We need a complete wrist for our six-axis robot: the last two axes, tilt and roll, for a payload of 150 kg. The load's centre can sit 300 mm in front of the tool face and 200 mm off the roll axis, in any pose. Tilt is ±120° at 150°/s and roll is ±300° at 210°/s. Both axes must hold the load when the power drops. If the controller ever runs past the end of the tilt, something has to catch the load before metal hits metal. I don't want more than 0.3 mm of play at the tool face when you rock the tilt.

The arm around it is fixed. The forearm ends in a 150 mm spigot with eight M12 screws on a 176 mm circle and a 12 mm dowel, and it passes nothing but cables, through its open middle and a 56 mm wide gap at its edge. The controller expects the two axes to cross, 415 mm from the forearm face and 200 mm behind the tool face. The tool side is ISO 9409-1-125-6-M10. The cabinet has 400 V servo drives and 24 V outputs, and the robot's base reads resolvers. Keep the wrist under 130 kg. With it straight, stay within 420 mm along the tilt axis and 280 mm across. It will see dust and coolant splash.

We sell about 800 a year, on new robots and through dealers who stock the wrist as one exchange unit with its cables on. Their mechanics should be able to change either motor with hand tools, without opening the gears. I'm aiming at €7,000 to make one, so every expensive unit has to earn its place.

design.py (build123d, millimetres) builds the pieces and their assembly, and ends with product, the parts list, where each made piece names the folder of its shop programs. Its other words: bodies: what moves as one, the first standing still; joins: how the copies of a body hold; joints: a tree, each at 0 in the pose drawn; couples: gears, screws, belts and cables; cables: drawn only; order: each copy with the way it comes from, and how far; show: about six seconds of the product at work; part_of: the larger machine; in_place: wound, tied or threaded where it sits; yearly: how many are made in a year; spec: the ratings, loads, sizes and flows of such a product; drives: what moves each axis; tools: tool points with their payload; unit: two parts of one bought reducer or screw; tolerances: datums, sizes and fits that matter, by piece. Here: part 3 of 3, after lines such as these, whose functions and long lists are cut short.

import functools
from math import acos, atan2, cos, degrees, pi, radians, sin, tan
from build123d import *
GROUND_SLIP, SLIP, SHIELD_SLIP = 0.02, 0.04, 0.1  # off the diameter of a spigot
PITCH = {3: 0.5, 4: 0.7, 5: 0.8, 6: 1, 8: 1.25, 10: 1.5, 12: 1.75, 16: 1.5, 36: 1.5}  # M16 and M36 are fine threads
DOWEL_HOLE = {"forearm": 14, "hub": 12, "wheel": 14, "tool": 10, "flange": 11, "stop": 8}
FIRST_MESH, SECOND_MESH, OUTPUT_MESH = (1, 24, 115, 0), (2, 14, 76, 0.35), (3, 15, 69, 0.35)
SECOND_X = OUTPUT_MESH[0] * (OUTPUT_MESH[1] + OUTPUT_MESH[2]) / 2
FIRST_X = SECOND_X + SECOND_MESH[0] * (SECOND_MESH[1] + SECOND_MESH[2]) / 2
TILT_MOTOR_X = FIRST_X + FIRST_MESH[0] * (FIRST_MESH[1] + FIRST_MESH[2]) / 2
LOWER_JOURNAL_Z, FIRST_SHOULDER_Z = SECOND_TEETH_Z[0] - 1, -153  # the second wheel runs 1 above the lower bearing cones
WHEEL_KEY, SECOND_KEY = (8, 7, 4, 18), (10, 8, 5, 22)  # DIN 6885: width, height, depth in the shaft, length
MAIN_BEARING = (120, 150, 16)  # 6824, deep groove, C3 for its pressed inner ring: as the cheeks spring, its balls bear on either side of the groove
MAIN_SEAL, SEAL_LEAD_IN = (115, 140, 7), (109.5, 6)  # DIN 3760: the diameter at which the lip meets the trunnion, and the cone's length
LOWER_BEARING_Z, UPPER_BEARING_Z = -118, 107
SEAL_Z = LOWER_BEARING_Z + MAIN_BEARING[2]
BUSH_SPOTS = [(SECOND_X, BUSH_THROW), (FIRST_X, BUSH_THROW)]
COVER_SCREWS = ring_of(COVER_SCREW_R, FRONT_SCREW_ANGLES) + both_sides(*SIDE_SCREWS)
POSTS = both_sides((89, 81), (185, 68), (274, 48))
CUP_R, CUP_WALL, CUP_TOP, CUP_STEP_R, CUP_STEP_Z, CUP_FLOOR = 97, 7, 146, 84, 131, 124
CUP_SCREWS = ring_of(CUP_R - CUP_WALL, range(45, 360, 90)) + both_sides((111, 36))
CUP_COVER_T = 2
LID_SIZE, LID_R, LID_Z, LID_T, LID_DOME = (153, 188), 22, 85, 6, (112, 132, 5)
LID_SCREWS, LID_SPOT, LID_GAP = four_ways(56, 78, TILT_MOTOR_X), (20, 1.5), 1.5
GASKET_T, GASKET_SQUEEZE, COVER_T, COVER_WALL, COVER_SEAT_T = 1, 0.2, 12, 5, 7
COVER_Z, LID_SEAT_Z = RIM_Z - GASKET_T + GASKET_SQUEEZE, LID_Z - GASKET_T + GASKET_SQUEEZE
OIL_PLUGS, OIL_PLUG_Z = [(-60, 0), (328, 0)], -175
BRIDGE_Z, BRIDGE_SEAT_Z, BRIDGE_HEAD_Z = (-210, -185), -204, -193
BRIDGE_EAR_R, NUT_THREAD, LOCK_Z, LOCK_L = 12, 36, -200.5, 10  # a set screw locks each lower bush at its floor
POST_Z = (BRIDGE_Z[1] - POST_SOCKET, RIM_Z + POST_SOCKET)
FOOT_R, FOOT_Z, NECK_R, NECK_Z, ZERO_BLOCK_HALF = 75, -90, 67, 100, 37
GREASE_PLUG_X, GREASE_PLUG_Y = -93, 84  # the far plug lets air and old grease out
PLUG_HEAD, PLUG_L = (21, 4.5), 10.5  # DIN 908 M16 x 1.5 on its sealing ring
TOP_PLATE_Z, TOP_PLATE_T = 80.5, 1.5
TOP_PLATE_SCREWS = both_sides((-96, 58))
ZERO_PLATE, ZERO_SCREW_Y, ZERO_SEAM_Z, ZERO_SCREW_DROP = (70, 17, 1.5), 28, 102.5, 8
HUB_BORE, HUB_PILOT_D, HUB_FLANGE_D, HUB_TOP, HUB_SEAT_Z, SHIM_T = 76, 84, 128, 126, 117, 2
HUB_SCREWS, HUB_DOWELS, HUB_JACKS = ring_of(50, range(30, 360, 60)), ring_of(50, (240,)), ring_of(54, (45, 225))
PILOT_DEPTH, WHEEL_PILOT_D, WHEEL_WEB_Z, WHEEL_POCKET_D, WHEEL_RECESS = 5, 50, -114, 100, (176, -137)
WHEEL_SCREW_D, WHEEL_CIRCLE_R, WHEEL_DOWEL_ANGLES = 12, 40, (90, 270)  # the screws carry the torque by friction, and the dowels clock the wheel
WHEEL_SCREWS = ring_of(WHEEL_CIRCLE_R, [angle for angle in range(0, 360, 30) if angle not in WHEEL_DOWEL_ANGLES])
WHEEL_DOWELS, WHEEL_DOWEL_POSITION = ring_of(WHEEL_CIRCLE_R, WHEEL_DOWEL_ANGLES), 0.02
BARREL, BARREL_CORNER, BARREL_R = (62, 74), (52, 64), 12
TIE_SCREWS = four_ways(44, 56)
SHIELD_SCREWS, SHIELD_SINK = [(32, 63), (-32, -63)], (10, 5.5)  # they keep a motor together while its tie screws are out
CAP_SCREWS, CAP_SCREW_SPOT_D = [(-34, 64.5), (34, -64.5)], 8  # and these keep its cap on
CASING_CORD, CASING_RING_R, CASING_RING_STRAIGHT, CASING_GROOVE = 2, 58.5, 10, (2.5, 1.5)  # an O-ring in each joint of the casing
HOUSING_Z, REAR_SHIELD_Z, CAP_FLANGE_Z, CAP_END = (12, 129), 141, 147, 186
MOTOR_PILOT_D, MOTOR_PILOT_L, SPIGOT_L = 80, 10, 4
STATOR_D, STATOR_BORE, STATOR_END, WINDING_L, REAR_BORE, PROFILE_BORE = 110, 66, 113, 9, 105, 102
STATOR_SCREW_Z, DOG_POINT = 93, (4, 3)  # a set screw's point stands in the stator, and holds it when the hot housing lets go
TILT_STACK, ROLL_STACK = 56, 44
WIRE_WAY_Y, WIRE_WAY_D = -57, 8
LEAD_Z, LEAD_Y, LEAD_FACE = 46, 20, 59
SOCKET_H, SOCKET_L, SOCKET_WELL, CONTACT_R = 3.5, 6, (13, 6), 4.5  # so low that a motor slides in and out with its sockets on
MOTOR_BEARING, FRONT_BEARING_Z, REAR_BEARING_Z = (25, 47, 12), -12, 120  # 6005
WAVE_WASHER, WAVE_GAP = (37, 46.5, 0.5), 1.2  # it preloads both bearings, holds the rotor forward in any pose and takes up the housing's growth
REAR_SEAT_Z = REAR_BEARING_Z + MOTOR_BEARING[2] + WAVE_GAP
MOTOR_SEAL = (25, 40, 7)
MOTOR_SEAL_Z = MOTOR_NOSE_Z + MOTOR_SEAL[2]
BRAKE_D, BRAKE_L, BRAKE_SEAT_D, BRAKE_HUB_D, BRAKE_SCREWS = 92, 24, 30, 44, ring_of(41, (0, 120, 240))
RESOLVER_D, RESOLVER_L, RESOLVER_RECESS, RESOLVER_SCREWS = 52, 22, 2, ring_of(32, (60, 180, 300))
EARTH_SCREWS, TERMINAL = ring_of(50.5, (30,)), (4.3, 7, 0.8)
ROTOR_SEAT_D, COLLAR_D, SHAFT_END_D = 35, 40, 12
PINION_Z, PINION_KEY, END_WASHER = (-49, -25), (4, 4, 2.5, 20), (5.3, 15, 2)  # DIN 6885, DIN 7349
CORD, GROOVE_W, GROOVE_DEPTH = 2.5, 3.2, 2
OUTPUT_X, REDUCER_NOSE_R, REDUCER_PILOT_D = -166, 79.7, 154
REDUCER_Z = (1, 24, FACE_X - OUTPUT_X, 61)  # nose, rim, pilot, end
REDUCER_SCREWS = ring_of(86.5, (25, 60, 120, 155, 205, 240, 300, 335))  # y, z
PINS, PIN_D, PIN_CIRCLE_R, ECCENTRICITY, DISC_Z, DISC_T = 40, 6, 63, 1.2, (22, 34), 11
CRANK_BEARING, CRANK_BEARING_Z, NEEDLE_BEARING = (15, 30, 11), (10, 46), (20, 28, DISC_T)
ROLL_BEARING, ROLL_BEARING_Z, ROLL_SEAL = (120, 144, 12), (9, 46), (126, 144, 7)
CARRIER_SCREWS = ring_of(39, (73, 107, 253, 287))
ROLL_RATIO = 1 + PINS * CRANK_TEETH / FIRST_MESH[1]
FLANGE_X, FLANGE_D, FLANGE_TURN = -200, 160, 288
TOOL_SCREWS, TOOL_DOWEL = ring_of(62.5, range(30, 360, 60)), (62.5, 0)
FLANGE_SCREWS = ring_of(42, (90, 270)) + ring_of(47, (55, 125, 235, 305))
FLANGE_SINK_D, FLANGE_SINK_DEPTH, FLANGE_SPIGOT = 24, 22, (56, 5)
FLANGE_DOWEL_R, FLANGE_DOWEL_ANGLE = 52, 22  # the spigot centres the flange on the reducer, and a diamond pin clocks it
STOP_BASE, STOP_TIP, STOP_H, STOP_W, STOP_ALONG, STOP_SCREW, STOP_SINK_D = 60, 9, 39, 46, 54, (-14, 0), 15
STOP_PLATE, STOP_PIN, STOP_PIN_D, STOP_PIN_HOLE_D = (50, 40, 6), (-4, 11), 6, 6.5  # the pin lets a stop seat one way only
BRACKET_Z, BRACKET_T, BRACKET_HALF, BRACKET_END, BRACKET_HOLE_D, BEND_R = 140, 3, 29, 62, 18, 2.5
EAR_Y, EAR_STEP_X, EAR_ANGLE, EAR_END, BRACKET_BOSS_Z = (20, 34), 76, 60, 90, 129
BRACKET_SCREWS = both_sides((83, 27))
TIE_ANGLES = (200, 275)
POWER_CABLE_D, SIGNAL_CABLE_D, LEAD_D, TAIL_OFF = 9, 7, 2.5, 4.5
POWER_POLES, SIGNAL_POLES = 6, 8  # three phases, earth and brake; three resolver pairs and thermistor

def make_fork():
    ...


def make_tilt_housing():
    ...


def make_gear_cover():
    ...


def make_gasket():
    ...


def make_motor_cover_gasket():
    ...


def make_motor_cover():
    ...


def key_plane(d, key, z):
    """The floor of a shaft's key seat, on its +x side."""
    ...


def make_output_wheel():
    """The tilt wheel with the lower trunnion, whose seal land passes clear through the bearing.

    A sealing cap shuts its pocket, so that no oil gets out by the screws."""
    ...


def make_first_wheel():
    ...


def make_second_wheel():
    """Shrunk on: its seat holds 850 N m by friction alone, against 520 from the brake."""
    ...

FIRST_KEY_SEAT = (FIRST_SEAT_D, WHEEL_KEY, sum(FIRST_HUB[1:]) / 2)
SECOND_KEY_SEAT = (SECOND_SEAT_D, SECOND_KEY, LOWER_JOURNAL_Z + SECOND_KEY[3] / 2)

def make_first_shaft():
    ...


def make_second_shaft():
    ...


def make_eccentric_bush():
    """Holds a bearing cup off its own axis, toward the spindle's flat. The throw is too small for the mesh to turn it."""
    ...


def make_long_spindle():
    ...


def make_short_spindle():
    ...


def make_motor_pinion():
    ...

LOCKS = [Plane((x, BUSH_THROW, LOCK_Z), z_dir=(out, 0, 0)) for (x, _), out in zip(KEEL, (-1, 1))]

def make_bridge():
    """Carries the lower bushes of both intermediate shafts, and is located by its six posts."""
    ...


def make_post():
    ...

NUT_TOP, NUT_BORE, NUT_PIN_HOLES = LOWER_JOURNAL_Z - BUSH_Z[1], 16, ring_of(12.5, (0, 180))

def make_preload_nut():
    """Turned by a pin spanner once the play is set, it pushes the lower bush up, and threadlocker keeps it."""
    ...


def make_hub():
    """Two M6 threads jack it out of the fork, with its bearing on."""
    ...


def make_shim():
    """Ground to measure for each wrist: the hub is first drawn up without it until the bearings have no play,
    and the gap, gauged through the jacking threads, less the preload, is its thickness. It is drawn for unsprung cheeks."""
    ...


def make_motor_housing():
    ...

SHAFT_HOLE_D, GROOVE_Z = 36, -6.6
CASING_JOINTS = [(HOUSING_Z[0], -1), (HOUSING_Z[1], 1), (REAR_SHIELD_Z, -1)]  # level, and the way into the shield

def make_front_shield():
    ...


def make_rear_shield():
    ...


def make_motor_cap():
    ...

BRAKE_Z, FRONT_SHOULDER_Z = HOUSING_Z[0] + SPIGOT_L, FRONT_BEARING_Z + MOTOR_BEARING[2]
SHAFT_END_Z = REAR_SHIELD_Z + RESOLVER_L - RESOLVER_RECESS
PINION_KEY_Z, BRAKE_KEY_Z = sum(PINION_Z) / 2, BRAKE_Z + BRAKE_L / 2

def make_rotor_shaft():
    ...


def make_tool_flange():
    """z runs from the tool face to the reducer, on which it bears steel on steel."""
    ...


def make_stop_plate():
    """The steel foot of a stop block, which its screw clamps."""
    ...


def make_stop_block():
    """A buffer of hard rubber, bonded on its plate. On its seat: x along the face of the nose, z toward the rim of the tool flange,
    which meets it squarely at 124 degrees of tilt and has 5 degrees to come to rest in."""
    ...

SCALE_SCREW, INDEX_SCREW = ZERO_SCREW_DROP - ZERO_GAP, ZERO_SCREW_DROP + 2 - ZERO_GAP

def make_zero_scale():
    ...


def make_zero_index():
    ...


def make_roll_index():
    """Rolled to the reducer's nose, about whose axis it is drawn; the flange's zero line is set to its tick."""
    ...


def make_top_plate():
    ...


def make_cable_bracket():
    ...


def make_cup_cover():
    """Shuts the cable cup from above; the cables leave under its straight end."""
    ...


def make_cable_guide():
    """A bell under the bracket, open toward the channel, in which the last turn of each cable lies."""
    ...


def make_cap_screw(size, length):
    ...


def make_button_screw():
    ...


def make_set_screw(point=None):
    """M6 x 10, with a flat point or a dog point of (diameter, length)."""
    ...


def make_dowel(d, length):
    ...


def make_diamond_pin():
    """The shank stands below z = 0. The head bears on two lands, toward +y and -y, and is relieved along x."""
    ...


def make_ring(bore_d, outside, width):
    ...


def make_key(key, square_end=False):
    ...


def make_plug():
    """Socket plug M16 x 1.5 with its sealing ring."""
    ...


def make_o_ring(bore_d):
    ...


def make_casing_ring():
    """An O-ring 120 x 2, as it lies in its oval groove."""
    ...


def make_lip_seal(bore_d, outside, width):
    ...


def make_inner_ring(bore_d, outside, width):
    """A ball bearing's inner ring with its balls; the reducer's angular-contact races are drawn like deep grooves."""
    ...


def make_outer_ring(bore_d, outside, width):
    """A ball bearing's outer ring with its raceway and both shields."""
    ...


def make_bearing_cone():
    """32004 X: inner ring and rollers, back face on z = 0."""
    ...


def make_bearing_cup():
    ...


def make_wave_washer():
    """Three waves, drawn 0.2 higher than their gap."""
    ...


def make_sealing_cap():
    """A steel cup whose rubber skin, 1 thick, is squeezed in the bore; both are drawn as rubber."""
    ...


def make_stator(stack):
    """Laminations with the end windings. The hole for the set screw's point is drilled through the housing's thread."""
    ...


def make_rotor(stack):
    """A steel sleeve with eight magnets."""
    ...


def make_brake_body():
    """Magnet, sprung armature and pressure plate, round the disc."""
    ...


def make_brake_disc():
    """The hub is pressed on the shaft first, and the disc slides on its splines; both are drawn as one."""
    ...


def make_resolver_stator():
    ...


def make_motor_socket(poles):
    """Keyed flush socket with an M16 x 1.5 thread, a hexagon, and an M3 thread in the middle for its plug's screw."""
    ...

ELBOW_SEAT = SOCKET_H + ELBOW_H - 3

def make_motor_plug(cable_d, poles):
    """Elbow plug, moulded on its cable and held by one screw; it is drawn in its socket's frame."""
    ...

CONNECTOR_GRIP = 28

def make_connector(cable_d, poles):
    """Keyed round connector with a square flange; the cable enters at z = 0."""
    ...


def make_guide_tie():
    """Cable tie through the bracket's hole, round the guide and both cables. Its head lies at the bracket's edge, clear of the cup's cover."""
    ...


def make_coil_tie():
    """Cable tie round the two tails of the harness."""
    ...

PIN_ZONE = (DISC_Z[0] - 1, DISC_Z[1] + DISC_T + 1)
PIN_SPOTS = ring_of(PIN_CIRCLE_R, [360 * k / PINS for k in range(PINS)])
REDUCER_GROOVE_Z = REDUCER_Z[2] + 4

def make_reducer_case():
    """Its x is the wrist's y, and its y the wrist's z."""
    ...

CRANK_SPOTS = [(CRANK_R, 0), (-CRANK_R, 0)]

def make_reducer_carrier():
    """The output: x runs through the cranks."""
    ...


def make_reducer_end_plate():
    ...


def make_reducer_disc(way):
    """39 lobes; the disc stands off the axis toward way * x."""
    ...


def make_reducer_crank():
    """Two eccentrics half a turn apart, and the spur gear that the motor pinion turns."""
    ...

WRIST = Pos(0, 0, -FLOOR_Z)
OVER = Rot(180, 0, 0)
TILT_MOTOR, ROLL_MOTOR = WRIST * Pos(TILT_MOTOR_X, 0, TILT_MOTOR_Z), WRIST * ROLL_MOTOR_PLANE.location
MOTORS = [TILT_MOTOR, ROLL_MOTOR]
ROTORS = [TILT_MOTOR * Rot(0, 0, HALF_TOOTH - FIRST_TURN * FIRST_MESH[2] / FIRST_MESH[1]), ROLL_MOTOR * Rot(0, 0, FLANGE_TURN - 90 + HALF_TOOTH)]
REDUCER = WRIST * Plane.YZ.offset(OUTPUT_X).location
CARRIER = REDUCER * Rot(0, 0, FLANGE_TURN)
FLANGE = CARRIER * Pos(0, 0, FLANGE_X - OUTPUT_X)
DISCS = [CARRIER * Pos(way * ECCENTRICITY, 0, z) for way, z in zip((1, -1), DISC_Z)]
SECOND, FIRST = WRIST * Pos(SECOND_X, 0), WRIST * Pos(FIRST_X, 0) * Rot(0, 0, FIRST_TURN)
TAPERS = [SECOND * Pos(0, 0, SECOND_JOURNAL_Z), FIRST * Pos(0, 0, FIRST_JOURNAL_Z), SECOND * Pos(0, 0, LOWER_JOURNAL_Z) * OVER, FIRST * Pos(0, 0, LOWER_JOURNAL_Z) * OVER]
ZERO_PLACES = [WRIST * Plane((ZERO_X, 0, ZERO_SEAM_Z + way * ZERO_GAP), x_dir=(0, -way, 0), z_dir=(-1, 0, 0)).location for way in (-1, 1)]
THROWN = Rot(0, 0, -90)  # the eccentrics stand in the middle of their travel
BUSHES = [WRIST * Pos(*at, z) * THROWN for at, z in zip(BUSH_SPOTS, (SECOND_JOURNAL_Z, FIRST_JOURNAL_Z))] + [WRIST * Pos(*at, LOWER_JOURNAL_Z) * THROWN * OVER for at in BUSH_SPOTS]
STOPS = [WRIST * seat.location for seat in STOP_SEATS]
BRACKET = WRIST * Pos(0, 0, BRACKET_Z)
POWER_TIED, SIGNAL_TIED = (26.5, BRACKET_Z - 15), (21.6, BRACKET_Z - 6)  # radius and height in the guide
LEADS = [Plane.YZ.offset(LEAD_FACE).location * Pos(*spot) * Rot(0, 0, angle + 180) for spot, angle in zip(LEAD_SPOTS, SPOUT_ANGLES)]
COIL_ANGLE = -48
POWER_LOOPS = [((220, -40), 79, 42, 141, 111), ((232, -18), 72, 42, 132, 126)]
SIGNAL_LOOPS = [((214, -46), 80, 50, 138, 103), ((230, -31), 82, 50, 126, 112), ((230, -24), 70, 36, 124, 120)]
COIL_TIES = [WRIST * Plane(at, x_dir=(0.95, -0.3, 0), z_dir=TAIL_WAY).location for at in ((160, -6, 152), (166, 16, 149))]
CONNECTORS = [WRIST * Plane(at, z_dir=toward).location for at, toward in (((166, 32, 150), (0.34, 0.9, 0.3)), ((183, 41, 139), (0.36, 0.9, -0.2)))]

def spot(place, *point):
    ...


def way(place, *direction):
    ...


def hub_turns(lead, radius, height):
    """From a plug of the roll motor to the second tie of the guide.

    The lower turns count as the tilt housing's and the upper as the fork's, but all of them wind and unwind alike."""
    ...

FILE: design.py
def harness(lead, side, tied, loops, connector):
    """Up the hub, out of the guide, under the bracket, along the channel, round the coil and into a connector.

    The coil is the length that later runs through the forearm."""
    under = BRACKET_Z - 6.5
    through = [*hub_turns(lead, *tied), ["fork", spot(WRIST, 38 - side * 3, side * 4 - 7, under), [1, 0.5, 0]],
               ["fork", spot(WRIST, BRACKET_END + 10, 4 + side * 6, under), [1, 0.2, 0]], ["fork", spot(WRIST, 135, 20 + side * 5, under - 1), [1, 0.2, 0]]]
    turns = [(loop, radians(t)) for loop in loops for t in range(150, -180, -60)]
    for (centre, a, b, near, far), t in turns[1:-1]:
        place = WRIST * Pos(*centre) * Rot(0, 0, COIL_ANGLE)
        through.append(["fork", spot(place, a * cos(t), b * sin(t), (near + far + (far - near) * cos(t)) / 2), way(place, a * sin(t), -b * cos(t), (far - near) / 2 * sin(t))])
    tail = [(COIL_TIES[0], side * TAIL_OFF, 0), (COIL_TIES[1], side * TAIL_OFF, 0), (connector, 0, 0), (connector, 0, CONNECTOR_GRIP)]
    return through + [["fork", spot(place, x, 0, z), way(place, 0, 0, 1)] for place, x, z in tail]


def motor_leads(body, place, stack):
    """Inside a motor: from its power lead to the three phases, brake and earth, and from its signal lead along the wire way to the resolver.

    The brake's pair is drawn as one lead, and so are the resolver's three pairs with the thermistor's."""
    x, y, z = LEAD_FACE - SOCKET_L, LEAD_Y, LEAD_Z
    phases = [[((x, y + k * LEAD_D, z + 2 - abs(k)), (-1, 0, 0.3)), ((42, y + k * LEAD_D, STATOR_END - stack - WINDING_L + 1), (-1, 0, (STATOR_END - stack - z - 10) / 8))] for k in (-1, 0, 1)]
    brake = [((x, y - 2, z - 2), (-1, 0, -0.3)), ((40, y - 2, BRAKE_Z + BRAKE_L - 2), (-1, 0, -0.6))]
    earth = [((x, y + 1, z - 2), (-1, 0, -0.8)), ((EARTH_SCREWS[0][0] + 1.5, EARTH_SCREWS[0][1] - 3.3, BRAKE_Z + TERMINAL[2]), (0, 0.2, -1))]
    resolver = [((x, -y, z - 1), (-1, -0.3, 0)), ((34, -32, z - 2), (-1, -1, 0)), ((12, -46, z - 2), (-1, -0.4, 0)), ((0, WIRE_WAY_Y, z + 14), (0, 0, 1)),
                ((0, WIRE_WAY_Y, REAR_SHIELD_Z), (0, 0, 1)), ((0, -RESOLVER_D / 2, REAR_SHIELD_Z + 15), (0, 1, 0))]
    leads = [*zip(phases, ("brown plastic", "black plastic", "grey plastic")), (brake, "red plastic"), (earth, "green and yellow plastic"), (resolver, "white plastic")]
    return [{"d": LEAD_D, "finish": finish, "through": [[body, spot(place, *at), way(place, *toward)] for at, toward in points]} for points, finish in leads]


if __name__ == "__main__":
    screw, cone, cup = make_cap_screw, make_bearing_cone(), make_bearing_cup()
    main_inner, main_outer = make_inner_ring(*MAIN_BEARING), make_outer_ring(*MAIN_BEARING)
    motor_inner, motor_outer = make_inner_ring(*MOTOR_BEARING), make_outer_ring(*MOTOR_BEARING)
    roll_inner, roll_outer = make_inner_ring(*ROLL_BEARING), make_outer_ring(*ROLL_BEARING)
    housing, front_shield, rear_shield, motor_cap = make_motor_housing(), make_front_shield(), make_rear_shield(), make_motor_cap()
    rotor_shaft, pinion, wheel_key, pinion_key = make_rotor_shaft(), make_motor_pinion(), make_key(WHEEL_KEY), make_key(PINION_KEY)
    brake_body, brake_disc, resolver, resolver_rotor = make_brake_body(), make_brake_disc(), make_resolver_stator(), make_ring(SHAFT_END_D, 29, RESOLVER_L - RESOLVER_RECESS)
    motor_seal, motor_o_ring, end_washer = make_lip_seal(*MOTOR_SEAL), make_o_ring(MOTOR_PILOT_D - 2 * GROOVE_DEPTH), make_ring(*END_WASHER)
    crank, pin, crank_bearing, needle_bearing = make_reducer_crank(), make_dowel(PIN_D, PIN_ZONE[1] - PIN_ZONE[0] - 2), make_ring(*CRANK_BEARING), make_ring(*NEEDLE_BEARING)
    bush, lock_screw, stator_screw, casing_ring, stop_plate, stop_pin = make_eccentric_bush(), make_set_screw(), make_set_screw(DOG_POINT), make_casing_ring(), make_stop_plate(), make_dowel(STOP_PIN_D, 12)
    power_socket, signal_socket = make_motor_socket(POWER_POLES), make_motor_socket(SIGNAL_POLES)
    post, nut, stop, plug, button, wheel_dowel = make_post(), make_preload_nut(), make_stop_block(), make_plug(), make_button_screw(), make_dowel(10, 24)
    guide_tie, coil_tie, terminal, wave_washer = make_guide_tie(), make_coil_tie(), make_ring(*TERMINAL), make_wave_washer()
    shield_seats = [Pos(0, 0, SHIELD_SINK[1]) * OVER, Pos(0, 0, REAR_SHIELD_Z - SHIELD_SINK[1])]
    shaft_ends = [Pos(0, 0, PINION_Z[0]) * OVER, Pos(0, 0, SHAFT_END_Z)]
    assembly = Compound(children=[
        WRIST * make_fork(),  # Fork-1
        WRIST * make_tilt_housing(),  # Tilt housing-1

        *[WRIST * Pos(0, 0, z) * main_outer for z in (LOWER_BEARING_Z, UPPER_BEARING_Z)],  # Main bearing outer ring
        *[WRIST * Pos(0, 0, z) * main_inner for z in (LOWER_BEARING_Z, UPPER_BEARING_Z)],  # Main bearing inner ring
        WRIST * Pos(0, 0, SEAL_Z + MAIN_SEAL[2]) * OVER * make_lip_seal(*MAIN_SEAL),  # Trunnion seal-1
        WRIST * make_output_wheel(),  # Output wheel-1
        *[WRIST * Pos(*at, WHEEL_WEB_Z) * OVER * screw(WHEEL_SCREW_D, 40) for at in WHEEL_SCREWS],  # Wheel screw
        *[WRIST * Pos(*at, FOOT_Z - 12) * wheel_dowel for at in WHEEL_DOWELS],  # Wheel dowel
        WRIST * Pos(0, 0, WHEEL_RECESS[1]) * make_sealing_cap(),  # Sealing cap-1
        WRIST * Pos(0, 0, NECK_Z) * make_shim(),  # Shim-1
        WRIST * make_hub(),  # Hollow hub-1
        *[WRIST * Pos(*at, HUB_SEAT_Z) * screw(8, 30) for at in HUB_SCREWS],  # Hub screw
        WRIST * Pos(*HUB_DOWELS[0], NECK_Z - 11) * make_dowel(8, 24),  # Hub dowel-1
        SECOND * make_second_shaft(),  # Second shaft-1
        SECOND * make_second_wheel(),  # Second wheel-1
        FIRST * make_first_shaft(),  # First shaft-1
        FIRST * make_first_wheel(),  # First wheel-1
        SECOND * key_plane(*SECOND_KEY_SEAT).location * make_key(SECOND_KEY, square_end=True),  # Second wheel key-1
        FIRST * key_plane(*FIRST_KEY_SEAT).location * wheel_key,  # Wheel key-1
        *[place * cone for place in TAPERS],  # Bearing cone
        *[place * cup for place in TAPERS],  # Bearing cup
        *[place * bush for place in BUSHES],  # Eccentric bush
        WRIST * Pos(SECOND_X, 0) * THROWN * make_long_spindle(),  # Long spindle-1
        WRIST * Pos(FIRST_X, 0) * THROWN * make_short_spindle(),  # Short spindle-1
        WRIST * make_bridge(),  # Bridge-1
        *[WRIST * Pos(*at) * nut for at in BUSH_SPOTS],  # Preload nut
        *[WRIST * lock.location * lock_screw for lock in LOCKS],  # Lock screw
        *[WRIST * Pos(*at, POST_Z[0]) * post for at in POSTS],  # Post
        *[WRIST * Pos(*at, BRIDGE_HEAD_Z) * OVER * screw(10, 75) for at in POSTS],  # Bridge screw
        WRIST * Pos(0, 0, COVER_Z - GASKET_SQUEEZE / 2) * make_gasket(),  # Gasket-1
        WRIST * make_gear_cover(),  # Gear cover-1
        *[WRIST * Pos(*at, COVER_Z - COVER_SEAT_T) * OVER * screw(6, 16) for at in COVER_SCREWS],  # Cover screw
        *[WRIST * Pos(*at, OIL_PLUG_Z) * OVER * plug for at in OIL_PLUGS],  # Oil plug
        *[place * housing for place in MOTORS],  # Motor housing
        *[place * front_shield for place in MOTORS],  # Front shield
        *[place * rear_shield for place in MOTORS],  # Rear shield
        *[place * Pos(*at) * seat * screw(5, 16) for place in MOTORS for seat in shield_seats for at in SHIELD_SCREWS],  # Shield screw
        *[place * Pos(0, 0, level + into * CASING_GROOVE[1] / 2) * casing_ring for place in MOTORS for level, into in CASING_JOINTS],  # Casing O-ring
        *[place * motor_cap for place in MOTORS],  # Motor cap
        *[place * Pos(*at, CAP_FLANGE_Z) * screw(4, 12) for place in MOTORS for at in CAP_SCREWS],  # Cap screw
        *[place * Pos(*at, CAP_FLANGE_Z) * screw(8, 160) for place in MOTORS for at in TIE_SCREWS],  # Tie screw
        TILT_MOTOR * make_stator(TILT_STACK),  # Tilt stator-1
        ROTORS[0] * make_rotor(TILT_STACK),  # Tilt rotor-1
        ROLL_MOTOR * make_stator(ROLL_STACK),  # Roll stator-1
        ROTORS[1] * make_rotor(ROLL_STACK),  # Roll rotor-1
        *[place * Pos(-BARREL[0], 0, STATOR_SCREW_Z) * Rot(0, -90, 0) * stator_screw for place in MOTORS],  # Stator screw
        *[place * rotor_shaft for place in ROTORS],  # Rotor shaft
        *[place * Pos(0, 0, z) * motor_outer for place in MOTORS for z in (FRONT_BEARING_Z, REAR_BEARING_Z)],  # Motor bearing outer ring
        *[place * Pos(0, 0, z) * motor_inner for place in ROTORS for z in (FRONT_BEARING_Z, REAR_BEARING_Z)],  # Motor bearing inner ring
        *[place * Pos(0, 0, REAR_SEAT_Z - WAVE_GAP - 0.1) * wave_washer for place in MOTORS],  # Wave washer
        *[place * Pos(0, 0, MOTOR_SEAL_Z) * OVER * motor_seal for place in MOTORS],  # Motor seal
        *[place * Pos(0, 0, GROOVE_Z + GROOVE_W / 2) * motor_o_ring for place in MOTORS],  # Motor O-ring
        *[place * Pos(0, 0, BRAKE_Z) * brake_body for place in MOTORS],  # Brake body
        *[place * Pos(0, 0, BRAKE_Z) * brake_disc for place in ROTORS],  # Brake disc
        *[place * key_plane(BRAKE_SEAT_D, WHEEL_KEY, BRAKE_KEY_Z).location * wheel_key for place in ROTORS],  # Brake key
        *[place * Pos(*at, BRAKE_Z + BRAKE_L) * screw(4, 30) for place in MOTORS for at in BRAKE_SCREWS],  # Brake screw
        *[place * Pos(*EARTH_SCREWS[0], BRAKE_Z) * terminal for place in MOTORS],  # Earth terminal
        *[place * Pos(*EARTH_SCREWS[0], BRAKE_Z + TERMINAL[2]) * screw(4, 8) for place in MOTORS],  # Earth screw
        *[place * Pos(0, 0, REAR_SHIELD_Z) * resolver for place in MOTORS],  # Resolver stator
        *[place * Pos(0, 0, REAR_SHIELD_Z) * resolver_rotor for place in ROTORS],  # Resolver rotor
        *[place * Pos(*at, REAR_SHIELD_Z + 3) * screw(4, 10) for place in MOTORS for at in RESOLVER_SCREWS],  # Resolver screw
        *[place * pinion for place in ROTORS],  # Motor pinion
        *[place * key_plane(SHAFT_END_D, PINION_KEY, PINION_KEY_Z).location * pinion_key for place in ROTORS],  # Pinion key
        *[place * end * end_washer for place in ROTORS for end in shaft_ends],  # End washer
        *[place * end * Pos(0, 0, END_WASHER[2]) * screw(4, 10) for place in ROTORS for end in shaft_ends],  # End screw
        *[place * LEADS[0] * power_socket for place in MOTORS],  # Power socket
        *[place * LEADS[1] * signal_socket for place in MOTORS],  # Signal socket
        ROLL_MOTOR * LEADS[0] * make_motor_plug(POWER_CABLE_D, POWER_POLES),  # Power plug-1
        ROLL_MOTOR * LEADS[1] * make_motor_plug(SIGNAL_CABLE_D, SIGNAL_POLES),  # Signal plug-1
        *[ROLL_MOTOR * lead * Pos(0, 0, ELBOW_SEAT) * screw(3, 16) for lead in LEADS],  # Plug screw
        WRIST * Pos(0, 0, LID_SEAT_Z - GASKET_SQUEEZE / 2) * make_motor_cover_gasket(),  # Motor cover gasket-1
        WRIST * Pos(TILT_MOTOR_X, 0, LID_Z) * make_motor_cover(),  # Motor cover-1
        *[WRIST * Pos(*at, LID_Z + LID_T - LID_SPOT[1]) * screw(10, 20) for at in LID_SCREWS],  # Motor cover screw
        REDUCER * make_reducer_case(),  # Reducer case-1
        *[REDUCER * Pos(*at, PIN_ZONE[0] + 1) * pin for at in PIN_SPOTS],  # Reducer pin
        REDUCER * Pos(0, 0, ROLL_BEARING_Z[0] - ROLL_SEAL[2] - 0.5) * make_lip_seal(*ROLL_SEAL),  # Reducer seal-1
        *[REDUCER * Pos(0, 0, z) * roll_outer for z in ROLL_BEARING_Z],  # Reducer bearing outer ring
        *[CARRIER * Pos(0, 0, z) * roll_inner for z in ROLL_BEARING_Z],  # Reducer bearing inner ring
        CARRIER * make_reducer_carrier(),  # Reducer carrier-1
        CARRIER * make_reducer_end_plate(),  # Reducer end plate-1
        *[CARRIER * Pos(*at, REDUCER_Z[3] - 8.5) * screw(8, 20) for at in CARRIER_SCREWS],  # Carrier screw
        *[CARRIER * Pos(*at, z) * crank_bearing for at in CRANK_SPOTS for z in CRANK_BEARING_Z],  # Crank bearing
        *[CARRIER * Pos(*at) * crank for at in CRANK_SPOTS],  # Reducer crank
        DISCS[0] * make_reducer_disc(1),  # Front cycloid disc-1
        DISCS[1] * make_reducer_disc(-1),  # Rear cycloid disc-1
        *[place * Pos(*at) * needle_bearing for place in DISCS for at in CRANK_SPOTS],  # Needle bearing
        REDUCER * Pos(0, 0, REDUCER_GROOVE_Z + GROOVE_W / 2) * make_o_ring(REDUCER_PILOT_D - 2 * GROOVE_DEPTH),  # Reducer O-ring-1
        *[REDUCER * Pos(*at, REDUCER_Z[1]) * OVER * screw(8, 40) for at in REDUCER_SCREWS],  # Reducer screw
        *[WRIST * Rot(turn, 0, 0) * Pos(GREASE_PLUG_X, 0, GREASE_PLUG_Y) * plug for turn in (90, -90)],  # Grease plug
        REDUCER * make_roll_index(),  # Roll index-1
        FLANGE * make_tool_flange(),  # Tool flange-1
        CARRIER * Rot(0, 0, FLANGE_DOWEL_ANGLE) * Pos(FLANGE_DOWEL_R, 0) * make_diamond_pin(),  # Flange dowel-1
        *[FLANGE * Pos(*at, FLANGE_SINK_DEPTH) * OVER * screw(12, 30) for at in FLANGE_SCREWS],  # Flange screw
        FLANGE * Pos(*TOOL_DOWEL, DOWEL_HOLE["tool"]) * OVER * make_dowel(10, 36),  # Tool dowel-1
        *[place * stop for place in STOPS],  # Stop block
        *[place * stop_plate for place in STOPS],  # Stop plate
        *[place * Pos(*STOP_PIN, -DOWEL_HOLE["stop"]) * stop_pin for place in STOPS],  # Stop pin
        *[place * Pos(*STOP_SCREW, STOP_PLATE[2]) * screw(8, 20) for place in STOPS],  # Stop screw
        WRIST * Pos(0, 0, TOP_PLATE_Z) * make_top_plate(),  # Top plate-1
        *[WRIST * Pos(*at, TOP_PLATE_Z + TOP_PLATE_T) * screw(6, 10) for at in TOP_PLATE_SCREWS],  # Top plate screw
        ZERO_PLACES[0] * make_zero_scale(),  # Zero scale-1
        ZERO_PLACES[1] * make_zero_index(),  # Zero index-1
        *[place * Pos(x, y, ZERO_PLATE[2]) * button for place, y in zip(ZERO_PLACES, (SCALE_SCREW, INDEX_SCREW)) for x in (-ZERO_SCREW_Y, ZERO_SCREW_Y)],  # Zero screw
        BRACKET * make_cable_bracket(),  # Cable bracket-1
        *[WRIST * Pos(*at, BRACKET_BOSS_Z + BRACKET_T) * screw(5, 10) for at in BRACKET_SCREWS],  # Bracket screw
        WRIST * Pos(0, 0, CUP_TOP) * make_cup_cover(),  # Cup cover-1
        *[WRIST * Pos(*at, CUP_TOP + CUP_COVER_T) * screw(5, 10) for at in CUP_SCREWS],  # Cup screw
        BRACKET * make_cable_guide(),  # Cable guide-1
        *[BRACKET * Rot(0, 0, angle) * guide_tie for angle in TIE_ANGLES],  # Guide tie
        *[place * coil_tie for place in COIL_TIES],  # Coil tie
        CONNECTORS[0] * make_connector(POWER_CABLE_D, POWER_POLES),  # Power connector-1
        CONNECTORS[1] * make_connector(SIGNAL_CABLE_D, SIGNAL_POLES),  # Signal connector-1
    ])


def copies(name, *numbers):
    return [f"{name}-{n}" for n in numbers]


def every(name, count):
    return copies(name, *range(1, count + 1))


def of_motor(m, name, each=1):
    """The copies of a shared motor piece in motor m: 1 is the tilt motor, 2 the roll motor."""
    return copies(name, *range((m - 1) * each + 1, m * each + 1))


MOTOR_NAMES = {1: "Tilt", 2: "Roll"}


def motor_fixed(m):
    counts = {"Motor housing": 1, "Front shield": 1, "Rear shield": 1, "Shield screw": 4, "Motor cap": 1, "Tie screw": 4, "Motor bearing outer ring": 2, "Wave washer": 1,
              "Motor seal": 1, "Motor O-ring": 1, "Brake body": 1, "Brake screw": 3, "Earth terminal": 1, "Earth screw": 1, "Resolver stator": 1, "Resolver screw": 3,
              "Casing O-ring": 3, "Cap screw": 2, "Stator screw": 1, "Power socket": 1, "Signal socket": 1}
    return [f"{MOTOR_NAMES[m]} stator-1", *[copy for name, each in counts.items() for copy in of_motor(m, name, each)]]


def motor_turning(m):
    counts = {"Rotor shaft": 1, "Motor bearing inner ring": 2, "Brake disc": 1, "Brake key": 1, "Resolver rotor": 1, "Motor pinion": 1, "Pinion key": 1, "End washer": 2, "End screw": 2}
    return [f"{MOTOR_NAMES[m]} rotor-1", *[copy for name, each in counts.items() for copy in of_motor(m, name, each)]]


def motor_joins(m):
    name, shaft, front, rear = MOTOR_NAMES[m], f"Rotor shaft-{m}", 2 * m - 1, 2 * m
    pairs = [(f"{name} stator-1", f"Motor housing-{m}"), (f"{name} rotor-1", shaft), (f"Brake disc-{m}", shaft), (f"Motor seal-{m}", f"Front shield-{m}"),
             (f"Motor bearing inner ring-{front}", shaft), (f"Motor bearing inner ring-{rear}", shaft), (f"Motor pinion-{m}", shaft)]
    return [[*pair, "press"] for pair in pairs]


def put(what, direction=None, travel=60):
    step = {"put": [what] if isinstance(what, str) else what}
    return {**step, "from": direction, "travel": travel} if direction else step


def motor_steps(m):
    name, front, rear = MOTOR_NAMES[m], 2 * m - 1, 2 * m
    back, forth, side = way(MOTORS[m - 1], 0, 0, 1), way(MOTORS[m - 1], 0, 0, -1), way(ROTORS[m - 1], 1, 0, 0)
    rings = lambda n: [f"Motor bearing inner ring-{n}", f"Motor bearing outer ring-{n}"]
    screws, seals, top, bottom = of_motor(m, "Shield screw", 4), of_motor(m, "Casing O-ring", 3), way(MOTORS[m - 1], 1, 0, 0), way(MOTORS[m - 1], -1, 0, 0)
    return {"group": f"{name} motor", "steps": [
        put(f"Front shield-{m}"), put(f"Motor O-ring-{m}", forth), put(seals[0], back), put(rings(front), back),
        put([f"Brake body-{m}", f"Brake disc-{m}"], back), put(of_motor(m, "Brake screw", 3), back), put(f"Earth terminal-{m}", back), put(f"Earth screw-{m}", back),
        {"group": f"{name} rotor set", "steps": [put(f"Rotor shaft-{m}"), put(f"{name} rotor-1", forth, 180), put(f"Brake key-{m}", side), put(rings(rear), back)]},
        put(f"@{name} rotor set", back, 120),
        {"group": f"{name} stator set", "steps": [put(f"Motor housing-{m}"), put(f"{name} stator-1", forth, 130), put(f"Stator screw-{m}", bottom),
                                                  put([f"Power socket-{m}", f"Signal socket-{m}"], top)]},
        {"group": f"{name} rear shield", "steps": [put(f"Rear shield-{m}"), put(seals[1], forth), put(seals[2], back)]},
        put(f"@{name} stator set", back, 170), put(screws[:2], forth), put(f"Wave washer-{m}", back), put(f"@{name} rear shield", back), put(screws[2:], back),
        put([f"Resolver stator-{m}", f"Resolver rotor-{m}"], back), put(of_motor(m, "Resolver screw", 3), back),
        put(f"End washer-{rear}", back), put(f"End screw-{rear}", back), put(f"Motor cap-{m}", back), put(of_motor(m, "Cap screw", 2), back),
        put(f"Motor seal-{m}", forth), put(f"Pinion key-{m}", side), put(f"Motor pinion-{m}", forth), put(f"End washer-{front}", forth), put(f"End screw-{front}", forth)]}


def bush_steps(n, mouth):
    return [{"group": f"bush {n}", "steps": [put(f"Eccentric bush-{n}"), put(f"Bearing cup-{n}", mouth)]}, put(f"@bush {n}", DOWN)]


def stop_steps(n):
    out = way(STOPS[n - 1], 0, 0, 1)
    return [put(f"Stop pin-{n}", out, 30), {"group": f"stop {n}", "steps": [put(f"Stop plate-{n}"), put(f"Stop block-{n}", out)]}, put(f"@stop {n}", out, 30), put(f"Stop screw-{n}", out, 50)]


def made(folder, material, finish):
    return {"folder": folder, "material": material, "finish": finish}


def bought(name, finish, grams=None, material="steel", **more):
    return {"bought": name, "finish": finish, "material": material, **({"grams": grams} if grams else {}), **more}


def standard(name, finish="blackened steel"):
    return {"bought": name, "finish": finish}


def thread(male, size, start, end):
    return {"male": male, "d": size, "pitch": PITCH[size], "from": list(start), "to": list(end)}


def wheel_dowel_holes(pilot_d, into):
    """Both dowels must go in at once, so their holes are held close to the joint's face and pilot."""
    return {"datums": [[WHEEL_POCKET_D / 2, 0, FOOT_Z], [pilot_d / 2, 0, FOOT_Z + PILOT_DEPTH / 2]],
            "features": [{"at": [round(x), round(y), FOOT_Z + into * DOWEL_HOLE["wheel"] / 2], "size": "H7", "position": WHEEL_DOWEL_POSITION} for x, y in WHEEL_DOWELS]}


ORANGE, GEAR_STEEL = "#ff6f1e paint", "case-hardening steel 16MnCr5"
REDUCER_UNIT = "two-stage cycloidal reducer 81:1, 412 N m, with output bearing"
TILT_MOTOR_KIT, ROLL_MOTOR_KIT = "frameless servo motor 110 x 56, 400 V, 8 N m, 3000 rpm", "frameless servo motor 110 x 44, 400 V, 6.3 N m, 3000 rpm"
BRAKE, RESOLVER = "spring-applied holding brake 24 V 22 W, 20 N m", "frameless resolver size 21, 7 V 10 kHz"
MAIN_BEARING_NAME, TAPER_NAME = "deep-groove ball bearing 6824-2RS C3, 120 x 150 x 16, C 29 kN, C0 33 kN", "tapered roller bearing 32004 X, 20 x 42 x 15"
MOTOR_BEARING_NAME = "deep-groove ball bearing 6005-2Z, 25 x 47 x 12"
PLUG_THREAD = [thread(True, 16, (0, 0, 0), (0, 0, -PLUG_L))]
SOCKET_THREADS = [thread(True, 16, (0, 0, 0), (0, 0, -SOCKET_L)), thread(False, 3, (0, 0, SOCKET_H), (0, 0, SOCKET_H - SOCKET_WELL[1] - 2))]
PAYLOAD = 150
UP, DOWN, FRONT, BACK = [0, 0, 1], [0, 0, -1], [-1, 0, 0], [1, 0, 0]

REDUCER_FIXED = ["Reducer case-1", *every("Reducer pin", PINS), "Reducer seal-1", *every("Reducer bearing outer ring", 2)]
REDUCER_OUTPUT = ["Reducer carrier-1", "Reducer end plate-1", *every("Carrier screw", 4), *every("Reducer bearing inner ring", 2), *every("Crank bearing", 4)]
FRONT_DISC, REAR_DISC = ["Front cycloid disc-1", *copies("Needle bearing", 1, 2)], ["Rear cycloid disc-1", *copies("Needle bearing", 3, 4)]

product = {
    "name": "Industrial robot wrist, axes 5 and 6, 150 kg",
    "yearly": 800,
    "part_of": "six-axis industrial robot",
    # The screws that carry load are of class 12.9, and all go in with threadlocker, which no join lists
    # The gear cheek is half full of oil and the reducer's room is filled with grease; neither is drawn
    "pieces": {
        "Fork": made("fork", "ductile iron", ORANGE),
        "Tilt housing": made("tilt_housing", "ductile iron", ORANGE),
        "Gear cover": made("gear_cover", "aluminium A356", ORANGE),
        "Gasket": made("gasket", "rubber NBR", "#ff6f1e plastic"),
        "Motor cover": made("motor_cover", "aluminium A356", ORANGE),
        "Motor cover gasket": made("motor_cover_gasket", "rubber NBR", "#ff6f1e plastic"),
        "Output wheel": made("output_wheel", GEAR_STEEL, "steel"),
        "Second wheel": made("second_wheel", GEAR_STEEL, "steel"),
        "First wheel": made("first_wheel", GEAR_STEEL, "steel"),
        "Second shaft": made("second_shaft", GEAR_STEEL, "steel"),
        "First shaft": made("first_shaft", GEAR_STEEL, "steel"),
        "Motor pinion": made("motor_pinion", GEAR_STEEL, "steel"),
        "Bridge": {**made("bridge", "steel C45", "steel"), "threads": [thread(False, NUT_THREAD, (*at, BRIDGE_Z[0]), (*at, BRIDGE_SEAT_Z)) for at in BUSH_SPOTS]},
        "Eccentric bush": made("eccentric_bush", "alloy steel 42CrMo4", "steel"),
        "Long spindle": made("long_spindle", "alloy steel 42CrMo4", "steel"),
        "Short spindle": made("short_spindle", "alloy steel 42CrMo4", "steel"),
        "Preload nut": {**made("preload_nut", "steel C45", "steel"), "threads": [thread(True, NUT_THREAD, (0, 0, BRIDGE_Z[0]), (0, 0, NUT_TOP))]},
        "Post": made("post", "alloy steel 42CrMo4", "steel"),
        "Hollow hub": made("hollow_hub", "alloy steel 42CrMo4", "steel"),
        "Shim": made("shim", "steel C45", "steel"),
        "Motor housing": made("motor_housing", "aluminium 6063-T6", ORANGE),
        "Front shield": made("front_shield", "aluminium 6061-T6", ORANGE),
        "Rear shield": made("rear_shield", "aluminium 6061-T6", ORANGE),
        "Motor cap": made("motor_cap", "aluminium A356", ORANGE),
        "Rotor shaft": made("rotor_shaft", "alloy steel 42CrMo4", "steel"),
        "Tool flange": made("tool_flange", "alloy steel 42CrMo4", "blackened steel"),
        "Stop block": made("stop_block", "rubber NBR", "#ff6f1e plastic"),
        "Stop plate": made("stop_plate", "structural steel S355", "zinc steel"),
        "Roll index": made("roll_index", "stainless steel 304", "stainless steel"),
        "Top plate": made("top_plate", "steel DC01", ORANGE),
        "Zero scale": made("zero_scale", "stainless steel 304", "stainless steel"),
        "Zero index": made("zero_index", "stainless steel 304", "stainless steel"),
        "Cable bracket": made("cable_bracket", "structural steel S355", "zinc steel"),
        "Cup cover": made("cup_cover", "steel DC01", ORANGE),
        "Cable guide": made("cable_guide", "PA6", "black plastic"),
        "Tilt stator": bought(TILT_MOTOR_KIT, "copper", 2900),
        "Tilt rotor": bought(TILT_MOTOR_KIT, "steel", 940),
        "Roll stator": bought(ROLL_MOTOR_KIT, "copper", 2400),
        "Roll rotor": bought(ROLL_MOTOR_KIT, "steel", 760),
        "Brake body": bought(BRAKE, "zinc steel", 830),
        "Brake disc": bought(BRAKE, "blackened steel", 170),
        "Resolver stator": bought(RESOLVER, "aluminium", 190),
        "Resolver rotor": bought(RESOLVER, "copper", 80),
        "Reducer case": bought(REDUCER_UNIT, ORANGE, 3350),
        "Reducer pin": bought(REDUCER_UNIT, "steel", 5),
        "Reducer seal": bought(REDUCER_UNIT, "black rubber", 40, "rubber FKM"),
        "Reducer bearing outer ring": bought(REDUCER_UNIT, "steel", 160),
        "Reducer bearing inner ring": bought(REDUCER_UNIT, "steel", 180),
        "Reducer carrier": bought(REDUCER_UNIT, "steel", 2080, threads=[*[thread(False, 12, (*at, 0), (*at, 19.5)) for at in FLANGE_SCREWS],
                                                                         *[thread(False, 8, (*at, PIN_ZONE[1] - 0.5), (*at, PIN_ZONE[1] - 16)) for at in CARRIER_SCREWS]]),
        "Reducer end plate": bought(REDUCER_UNIT, "steel", 1110),
        "Carrier screw": bought(REDUCER_UNIT, "blackened steel", 14, threads=[thread(True, 8, (0, 0, 0), (0, 0, -20))]),
        "Crank bearing": bought(REDUCER_UNIT, "steel", 35),
        "Needle bearing": bought(REDUCER_UNIT, "steel", 18),
        "Reducer crank": bought(REDUCER_UNIT, "steel", 240),
        "Front cycloid disc": bought(REDUCER_UNIT, "steel", 600),
        "Rear cycloid disc": bought(REDUCER_UNIT, "steel", 600),
        "Main bearing outer ring": bought(MAIN_BEARING_NAME, "blackened steel", 280),
        "Main bearing inner ring": bought(MAIN_BEARING_NAME, "steel", 290),
        "Bearing cone": bought(TAPER_NAME, "steel", 65),
        "Bearing cup": bought(TAPER_NAME, "steel", 35),
        "Motor bearing outer ring": bought(MOTOR_BEARING_NAME, "steel", 40),
        "Motor bearing inner ring": bought(MOTOR_BEARING_NAME, "steel", 40),
        "Trunnion seal": bought("lip seal 115 x 140 x 7", "black rubber", 45, "rubber FKM"),
        "Motor seal": bought("lip seal 25 x 40 x 7", "black rubber", 8, "rubber FKM"),
        "Sealing cap": bought("sealing cap EC 100 x 10", "black rubber", 75, "rubber NBR"),
        "Wave washer": bought("wave washer 37 x 46.5 x 0.5 for a 47 bearing, 3 high when free", "blackened steel", material="spring steel", flexible=True),
        "Motor O-ring": standard("ORING 76x2.5", "black rubber"),
        "Casing O-ring": bought("O-ring 120 x 2, NBR 70", "black rubber", material="rubber NBR"),
        "Reducer O-ring": standard("ORING 150x2.5", "black rubber"),
        "Second wheel key": bought("parallel key DIN 6885 AB 10 x 8 x 22", "steel"),
        "Wheel key": bought("parallel key DIN 6885 A 8 x 7 x 18", "steel"),
        "Brake key": bought("parallel key DIN 6885 A 8 x 7 x 18", "steel"),
        "Pinion key": bought("parallel key DIN 6885 A 4 x 4 x 20", "steel"),
        "Wheel dowel": standard("ISO2338 10x24", "steel"),
        "Hub dowel": standard("ISO2338 8x24", "steel"),
        "Flange dowel": bought("diamond locating pin, hardened, shank 8 p6 x 10, head 7.97 x 10", "steel"),  # pressed in with its relieved sides on the flange's radius
        "Tool dowel": standard("ISO2338 10x36", "steel"),
        "Stop pin": standard("ISO2338 6x12", "steel"),
        "Wheel screw": standard("ISO4762 M12x40"),
        "Hub screw": standard("ISO4762 M8x30", "zinc steel"),
        "Bridge screw": standard("ISO4762 M10x75"),
        "Lock screw": standard("ISO4026 M6x10"),
        "Cover screw": standard("ISO4762 M6x16", ORANGE),
        "Tie screw": standard("ISO4762 M8x160", ORANGE),
        "Shield screw": standard("ISO4762 M5x16"),
        "Cap screw": standard("ISO4762 M4x12", ORANGE),
        "Stator screw": bought("dog-point set screw ISO 4028 M6 x 10", ORANGE, threads=[thread(True, 6, (0, 0, 0), (0, 0, DOG_POINT[1] - 10))]),
        "Plug screw": standard("ISO4762 M3x16", "zinc steel"),
        "Brake screw": standard("ISO4762 M4x30"),
        "Earth screw": standard("ISO4762 M4x8", "zinc steel"),
        "Earth terminal": bought("ring terminal M4 for 1.5 mm2", "tin", material="copper"),
        "Resolver screw": standard("ISO4762 M4x10"),
        "End screw": standard("ISO4762 M4x10"),
        "Motor cover screw": standard("ISO4762 M10x20", ORANGE),
        "Reducer screw": standard("ISO4762 M8x40", ORANGE),
        "Flange screw": standard("ISO4762 M12x30"),
        "Stop screw": standard("ISO4762 M8x20"),
        "Top plate screw": standard("ISO4762 M6x10", ORANGE),
        "Zero screw": standard("ISO7380 M4x8", ORANGE),
        "Bracket screw": standard("ISO4762 M5x10", "zinc steel"),
        "Cup screw": standard("ISO4762 M5x10", ORANGE),
        "End washer": bought("washer DIN 7349 5.3 x 15 x 2", "zinc steel"),
        "Oil plug": bought("magnetic socket plug DIN 908 M16 x 1.5 with sealing ring", ORANGE, threads=PLUG_THREAD),
        "Grease plug": bought("socket plug DIN 908 M16 x 1.5 with sealing ring", ORANGE, threads=PLUG_THREAD),
        "Power socket": bought("keyed flush socket M16 x 1.5, sealed, 6 poles, 630 V 20 A", "nickel", 12, "brass", threads=SOCKET_THREADS),
        "Signal socket": bought("keyed flush socket M16 x 1.5, sealed, 8 poles, 60 V 3 A", "nickel", 12, "brass", threads=SOCKET_THREADS),
        "Power plug": bought("keyed elbow plug for a central screw, 6 poles, 630 V 20 A", "black plastic", 10, "PA6-GF30"),
        "Signal plug": bought("keyed elbow plug for a central screw, 8 poles, 60 V 3 A", "black plastic", 10, "PA6-GF30"),
        "Power connector": bought("keyed round connector with square flange, 6 poles, 630 V 20 A", "dark grey plastic", 60, "aluminium"),
        "Signal connector": bought("keyed round connector with square flange, 8 poles, 60 V 3 A", "dark grey plastic", 60, "aluminium"),
        "Guide tie": bought("cable tie 3.6 x 140", "black plastic", 1, "PA6", flexible=True),
        "Coil tie": bought("cable tie 3.6 x 140, natural", "white plastic", 1, "PA6", flexible=True),
    },
    "tolerances": {"Tilt housing": wheel_dowel_holes(WHEEL_PILOT_D, 1), "Output wheel": wheel_dowel_holes(WHEEL_PILOT_D - SLIP, -1)},

    "bodies": {
        "fork": ["Fork-1"],
        "tilt housing": ["Tilt housing-1", "Output wheel-1", *every("Wheel screw", len(WHEEL_SCREWS)), *every("Wheel dowel", 2), "Sealing cap-1", "Shim-1", "Hollow hub-1", *every("Hub screw", 6), "Hub dowel-1",
                         *every("Main bearing inner ring", 2), *motor_fixed(2), "Power plug-1", "Signal plug-1", *every("Plug screw", 2), *REDUCER_FIXED, "Reducer O-ring-1",
                         *every("Reducer screw", 8), "Roll index-1", *every("Grease plug", 2), "Top plate-1", *every("Top plate screw", 2), "Zero scale-1", *copies("Zero screw", 1, 2)],
        "flange": ["Tool flange-1", *REDUCER_OUTPUT, "Flange dowel-1", "Tool dowel-1", *every("Flange screw", 6)],
        "second shaft": ["Second shaft-1", "Second wheel-1", "Second wheel key-1", *copies("Bearing cone", 1, 3)],
        "first shaft": ["First shaft-1", "First wheel-1", "Wheel key-1", *copies("Bearing cone", 2, 4)],
        "tilt rotor": motor_turning(1),
        "roll rotor": motor_turning(2),
        "crank 1": ["Reducer crank-1"],
        "crank 2": ["Reducer crank-2"],
        "front disc": FRONT_DISC,
        "rear disc": REAR_DISC,
    },
    "joins": [
        *motor_joins(1), *motor_joins(2),  # the stators and the second wheel are shrunk on
        *[[a, b, "press"] for a, b in [
            ("Second wheel-1", "Second shaft-1"), ("First wheel-1", "First shaft-1"), ("Bearing cone-1", "Second shaft-1"), ("Bearing cone-3", "Second shaft-1"),
            ("Bearing cone-2", "First shaft-1"), ("Bearing cone-4", "First shaft-1"), *zip(every("Bearing cup", 4), every("Eccentric bush", 4)),
            ("Trunnion seal-1", "Fork-1"), ("Main bearing inner ring-1", "Output wheel-1"), ("Main bearing inner ring-2", "Hollow hub-1"), ("Sealing cap-1", "Output wheel-1"),
            ("Wheel dowel-1", "Output wheel-1"), ("Wheel dowel-2", "Output wheel-1"), ("Hub dowel-1", "Hollow hub-1"), ("Tool dowel-1", "Tool flange-1"),
            ("Flange dowel-1", "Tool flange-1"), ("Stop pin-1", "Fork-1"), ("Stop pin-2", "Fork-1")]],
        *[[block, plate, "overmould"] for block, plate in zip(every("Stop block", 2), every("Stop plate", 2))],
        ["Roll index-1", "Reducer case-1", "glue"],
        *[[nut, "Bridge-1", "glue"] for nut in every("Preload nut", 2)],  # threadlocker, once the preload is set
        *[[tie, held, "tie"] for tie in every("Guide tie", 2) for held in ("Cable bracket-1", "Cable guide-1")],
    ],
    "joints": [
        {"name": "tilt", "type": "hinge", "on": "fork", "moves": "tilt housing", "at": spot(WRIST, 0, 0, 0), "axis": UP, "range": [-120, 120]},
        {"name": "roll", "type": "hinge", "on": "tilt housing", "moves": "flange", "at": spot(CARRIER, 0, 0, 0), "axis": BACK, "range": [-300, 300]},
        {"name": "second shaft", "type": "hinge", "on": "fork", "moves": "second shaft", "at": spot(SECOND, 0, 0, FIRST_SHOULDER_Z), "axis": UP},
        {"name": "first shaft", "type": "hinge", "on": "fork", "moves": "first shaft", "at": spot(FIRST, 0, 0, FIRST_SHOULDER_Z), "axis": UP},
        {"name": "tilt rotor", "type": "hinge", "on": "fork", "moves": "tilt rotor", "at": spot(TILT_MOTOR, 0, 0, 0), "axis": UP},
        {"name": "roll rotor", "type": "hinge", "on": "tilt housing", "moves": "roll rotor", "at": spot(ROLL_MOTOR, 0, 0, 0), "axis": BACK},
        *[{"name": f"crank {n}", "type": "hinge", "on": "flange", "moves": f"crank {n}", "at": spot(CARRIER, *at, DISC_Z[1]), "axis": BACK} for n, at in enumerate(CRANK_SPOTS, 1)],
        # Each disc rides on both cranks, and its joint names one
        *[{"name": name, "type": "hinge", "on": "crank 1", "moves": name, "at": spot(place, *CRANK_SPOTS[0], DISC_T / 2), "axis": BACK} for name, place in zip(("front disc", "rear disc"), DISCS)],
    ],
    "couples": [
        {"follows": "second shaft", "drive": "tilt", "ratio": -OUTPUT_MESH[2] / OUTPUT_MESH[1], "between": ["Second shaft-1", "Output wheel-1"]},
        {"follows": "first shaft", "drive": "second shaft", "ratio": -SECOND_MESH[2] / SECOND_MESH[1], "between": ["First shaft-1", "Second wheel-1"]},
        {"follows": "tilt rotor", "drive": "first shaft", "ratio": -FIRST_MESH[2] / FIRST_MESH[1], "between": ["Motor pinion-1", "First wheel-1"]},
        *[{"follows": f"crank {n}", "drive": "roll", "ratio": -PINS, "between": [f"Reducer crank-{n}", "Reducer carrier-1"], "unit": True} for n in (1, 2)],
        *[{"follows": name, "drive": "crank 1", "ratio": -1, "between": [disc[1], "Reducer crank-1"], "unit": True} for name, disc in (("front disc", FRONT_DISC), ("rear disc", REAR_DISC))],
        # The pinion drives both cranks at 2:1; the ratio here counts from the housing, with the carrier's own turn in it
        {"follows": "roll rotor", "drive": "crank 1", "ratio": -ROLL_RATIO / PINS, "between": ["Motor pinion-2", "Reducer crank-1"]},
    ],
    # Tilt: 8 N m x 119.7 x 0.94 for three spur stages; the drive limits the peak to twice that. Roll: 6.3 N m x 81 x 0.8, just under the reducer's rating.
    "drives": [
        {"joint": "tilt", "by": ["Tilt stator-1", "Tilt rotor-1"], "rated": 900, "peak": 1800, "speed": 150, "brake": True},
        {"joint": "roll", "by": ["Roll stator-1", "Roll rotor-1"], "rated": 405, "peak": 1020, "speed": 210, "brake": True},
    ],
    # The payload's centre may lie 300 out and 200 off the axis; that stands among the loads, and the tool point is the flange's face
    "tools": [{"on": "Tool flange-1", "at": spot(FLANGE, 0, 0, 0), "payload_kg": PAYLOAD}],
    # The rails come from the robot's cabinet through the forearm; the wrist holds no board:
    #   400 V three-phase from the drive of axis 5, 6 A rated and 13 A peak: Power socket-1, then the tilt stator
    #   400 V three-phase from the drive of axis 6, 5 A rated and 13 A peak: Power connector-1, the power cable, Power plug-1, Power socket-2, then the roll stator
    #   24 V, 0.9 A each, from the cabinet's brake outputs: a pair beside each motor's phases, then its brake
    #   7 V at 10 kHz, 50 mA each, from the measuring board in the robot's base: Signal socket-1 to the tilt resolver;
    #   Signal connector-1, the signal cable, Signal plug-1 and Signal socket-2 to the roll resolver. Each winding's thermistor pair runs with its resolver's.
    # The power cable has 4 x 1.5 mm2 with the earth, and 2 x 0.5 mm2. The fuses are the cabinet's; its stop chain cuts both drives, and the brakes close by their springs.
    "cables": [
        {"d": POWER_CABLE_D, "finish": "black rubber", "through": harness(0, -1, POWER_TIED, POWER_LOOPS, CONNECTORS[0])},
        {"d": SIGNAL_CABLE_D, "finish": "black rubber", "through": harness(1, 1, SIGNAL_TIED, SIGNAL_LOOPS, CONNECTORS[1])},
        *motor_leads("fork", TILT_MOTOR, TILT_STACK),
        *motor_leads("tilt housing", ROLL_MOTOR, ROLL_STACK),
    ],
    # The order has no step for cables: a motor's leads are joined to its sockets before its housing is closed, and the harness comes with its plugs
    # and connectors on, and is wound into the hub once the roll unit stands in the fork
    "order": [
        put("Fork-1"), put("Trunnion seal-1", DOWN),
        *bush_steps(1, DOWN), *bush_steps(2, DOWN),
        {"group": "roll unit", "steps": [
            put("Tilt housing-1"), motor_steps(2), put("@Roll motor", BACK, 200), put(of_motor(2, "Tie screw", 4), BACK, 180),
            {"group": "reducer", "steps": [put([*REDUCER_FIXED, *REDUCER_OUTPUT, *every("Reducer crank", 2), *FRONT_DISC, *REAR_DISC]), put("Reducer O-ring-1", BACK)]},
            put("@reducer", FRONT), put(every("Reducer screw", 8), FRONT, 100), put("Grease plug-1", [0, -1, 0]), put("Grease plug-2", [0, 1, 0]),
            {"group": "flange", "steps": [put("Tool flange-1"), put("Flange dowel-1", BACK), put("Tool dowel-1", FRONT)]},
            put("@flange", FRONT), put(every("Flange screw", 6), FRONT), put("Roll index-1", UP, 20),
            put("Top plate-1", UP), put(every("Top plate screw", 2), UP), put("Zero scale-1", FRONT, 20), put(copies("Zero screw", 1, 2), FRONT, 20)]},
        put("@roll unit", FRONT, 280),
        # Each main bearing is pressed on its trunnion on the bench, by a sleeve on its inner ring
        {"group": "output wheel", "steps": [put("Output wheel-1"), put(["Main bearing inner ring-1", "Main bearing outer ring-1"], UP), put(every("Wheel dowel", 2), UP)]},
        put("@output wheel", DOWN, 80), put(every("Wheel screw", len(WHEEL_SCREWS)), DOWN, 80), put("Sealing cap-1", DOWN),
        {"group": "hub", "steps": [put("Hollow hub-1"), put(["Main bearing inner ring-2", "Main bearing outer ring-2"], DOWN)]},
        put("Shim-1", UP), put("@hub", UP), put("Hub dowel-1", UP), put(every("Hub screw", 6), UP),
        put(["Power plug-1", "Signal plug-1"], UP, 100), put(every("Plug screw", 2), UP, 100),
        motor_steps(1), put("@Tilt motor", UP, 280), put(of_motor(1, "Tie screw", 4), UP, 200),
        {"group": "shafts in mesh", "steps": [
            put("First shaft-1"), put("Wheel key-1", way(FIRST, 1, 0, 0)), put("First wheel-1", UP), put("Bearing cone-2", UP), put("Bearing cone-4", DOWN),
            {"group": "second shaft", "steps": [put("Second shaft-1"), put("Second wheel key-1", BACK), put("Second wheel-1", DOWN), put("Bearing cone-1", UP), put("Bearing cone-3", DOWN)]},
            put("@second shaft", FRONT)]},
        put("@shafts in mesh", DOWN, 100), put(["Long spindle-1", "Short spindle-1"], DOWN, 120), *bush_steps(3, UP), *bush_steps(4, UP),
        put(every("Post", len(POSTS)), DOWN), put("Bridge-1", DOWN), put(every("Bridge screw", len(POSTS)), DOWN, 90),
        # The spindles set the play, first of the output mesh and then of the second; the nuts preload the bearings, and the lock screws keep the setting
        put(every("Preload nut", 2), DOWN), put("Lock screw-1", FRONT, 20), put("Lock screw-2", BACK, 20),
        put("Gasket-1", DOWN, 80), put("Gear cover-1", DOWN, 80), put(every("Cover screw", len(COVER_SCREWS)), DOWN), put(every("Oil plug", 2), DOWN),
        put("Motor cover gasket-1", UP), put("Motor cover-1", UP), put(every("Motor cover screw", 4), UP),
        *stop_steps(1), *stop_steps(2),
        put("Zero index-1", FRONT, 20), put(copies("Zero screw", 3, 4), FRONT, 20),
        {"group": "bracket", "steps": [put("Cable bracket-1"), put("Cable guide-1", DOWN), {"put": every("Guide tie", 2), "in_place": "tied"}]},
        put("@bracket", UP), put(every("Bracket screw", 2), UP),
        put("Cup cover-1", UP), put(every("Cup screw", len(CUP_SCREWS)), UP), put("Signal connector-1", BACK), put("Power connector-1", UP),
        {"put": every("Coil tie", 2), "in_place": "tied"},
    ],
    "show": [
        {"move": {"tilt": 90, "roll": 180}, "seconds": 1.5},
        {"move": {"tilt": -110, "roll": -120}, "seconds": 2.5},
        {"move": {"tilt": -45, "roll": 200}, "seconds": 1.6},
        {"move": {"tilt": 0, "roll": 0}, "seconds": 1},
    ],
    "spec": {"grams": 118500, "mates": [["Tool flange-1", "PCD 125"]],
             "loads": [{"joint": "tilt", "newton_metres": 740}, {"joint": "roll", "newton_metres": 300},
                       {"on": "Tool flange-1", "newtons": round(9.8 * PAYLOAD), "way": DOWN, "at": spot(WRIST, FLANGE_X - 300, 200, 0)}]},
}
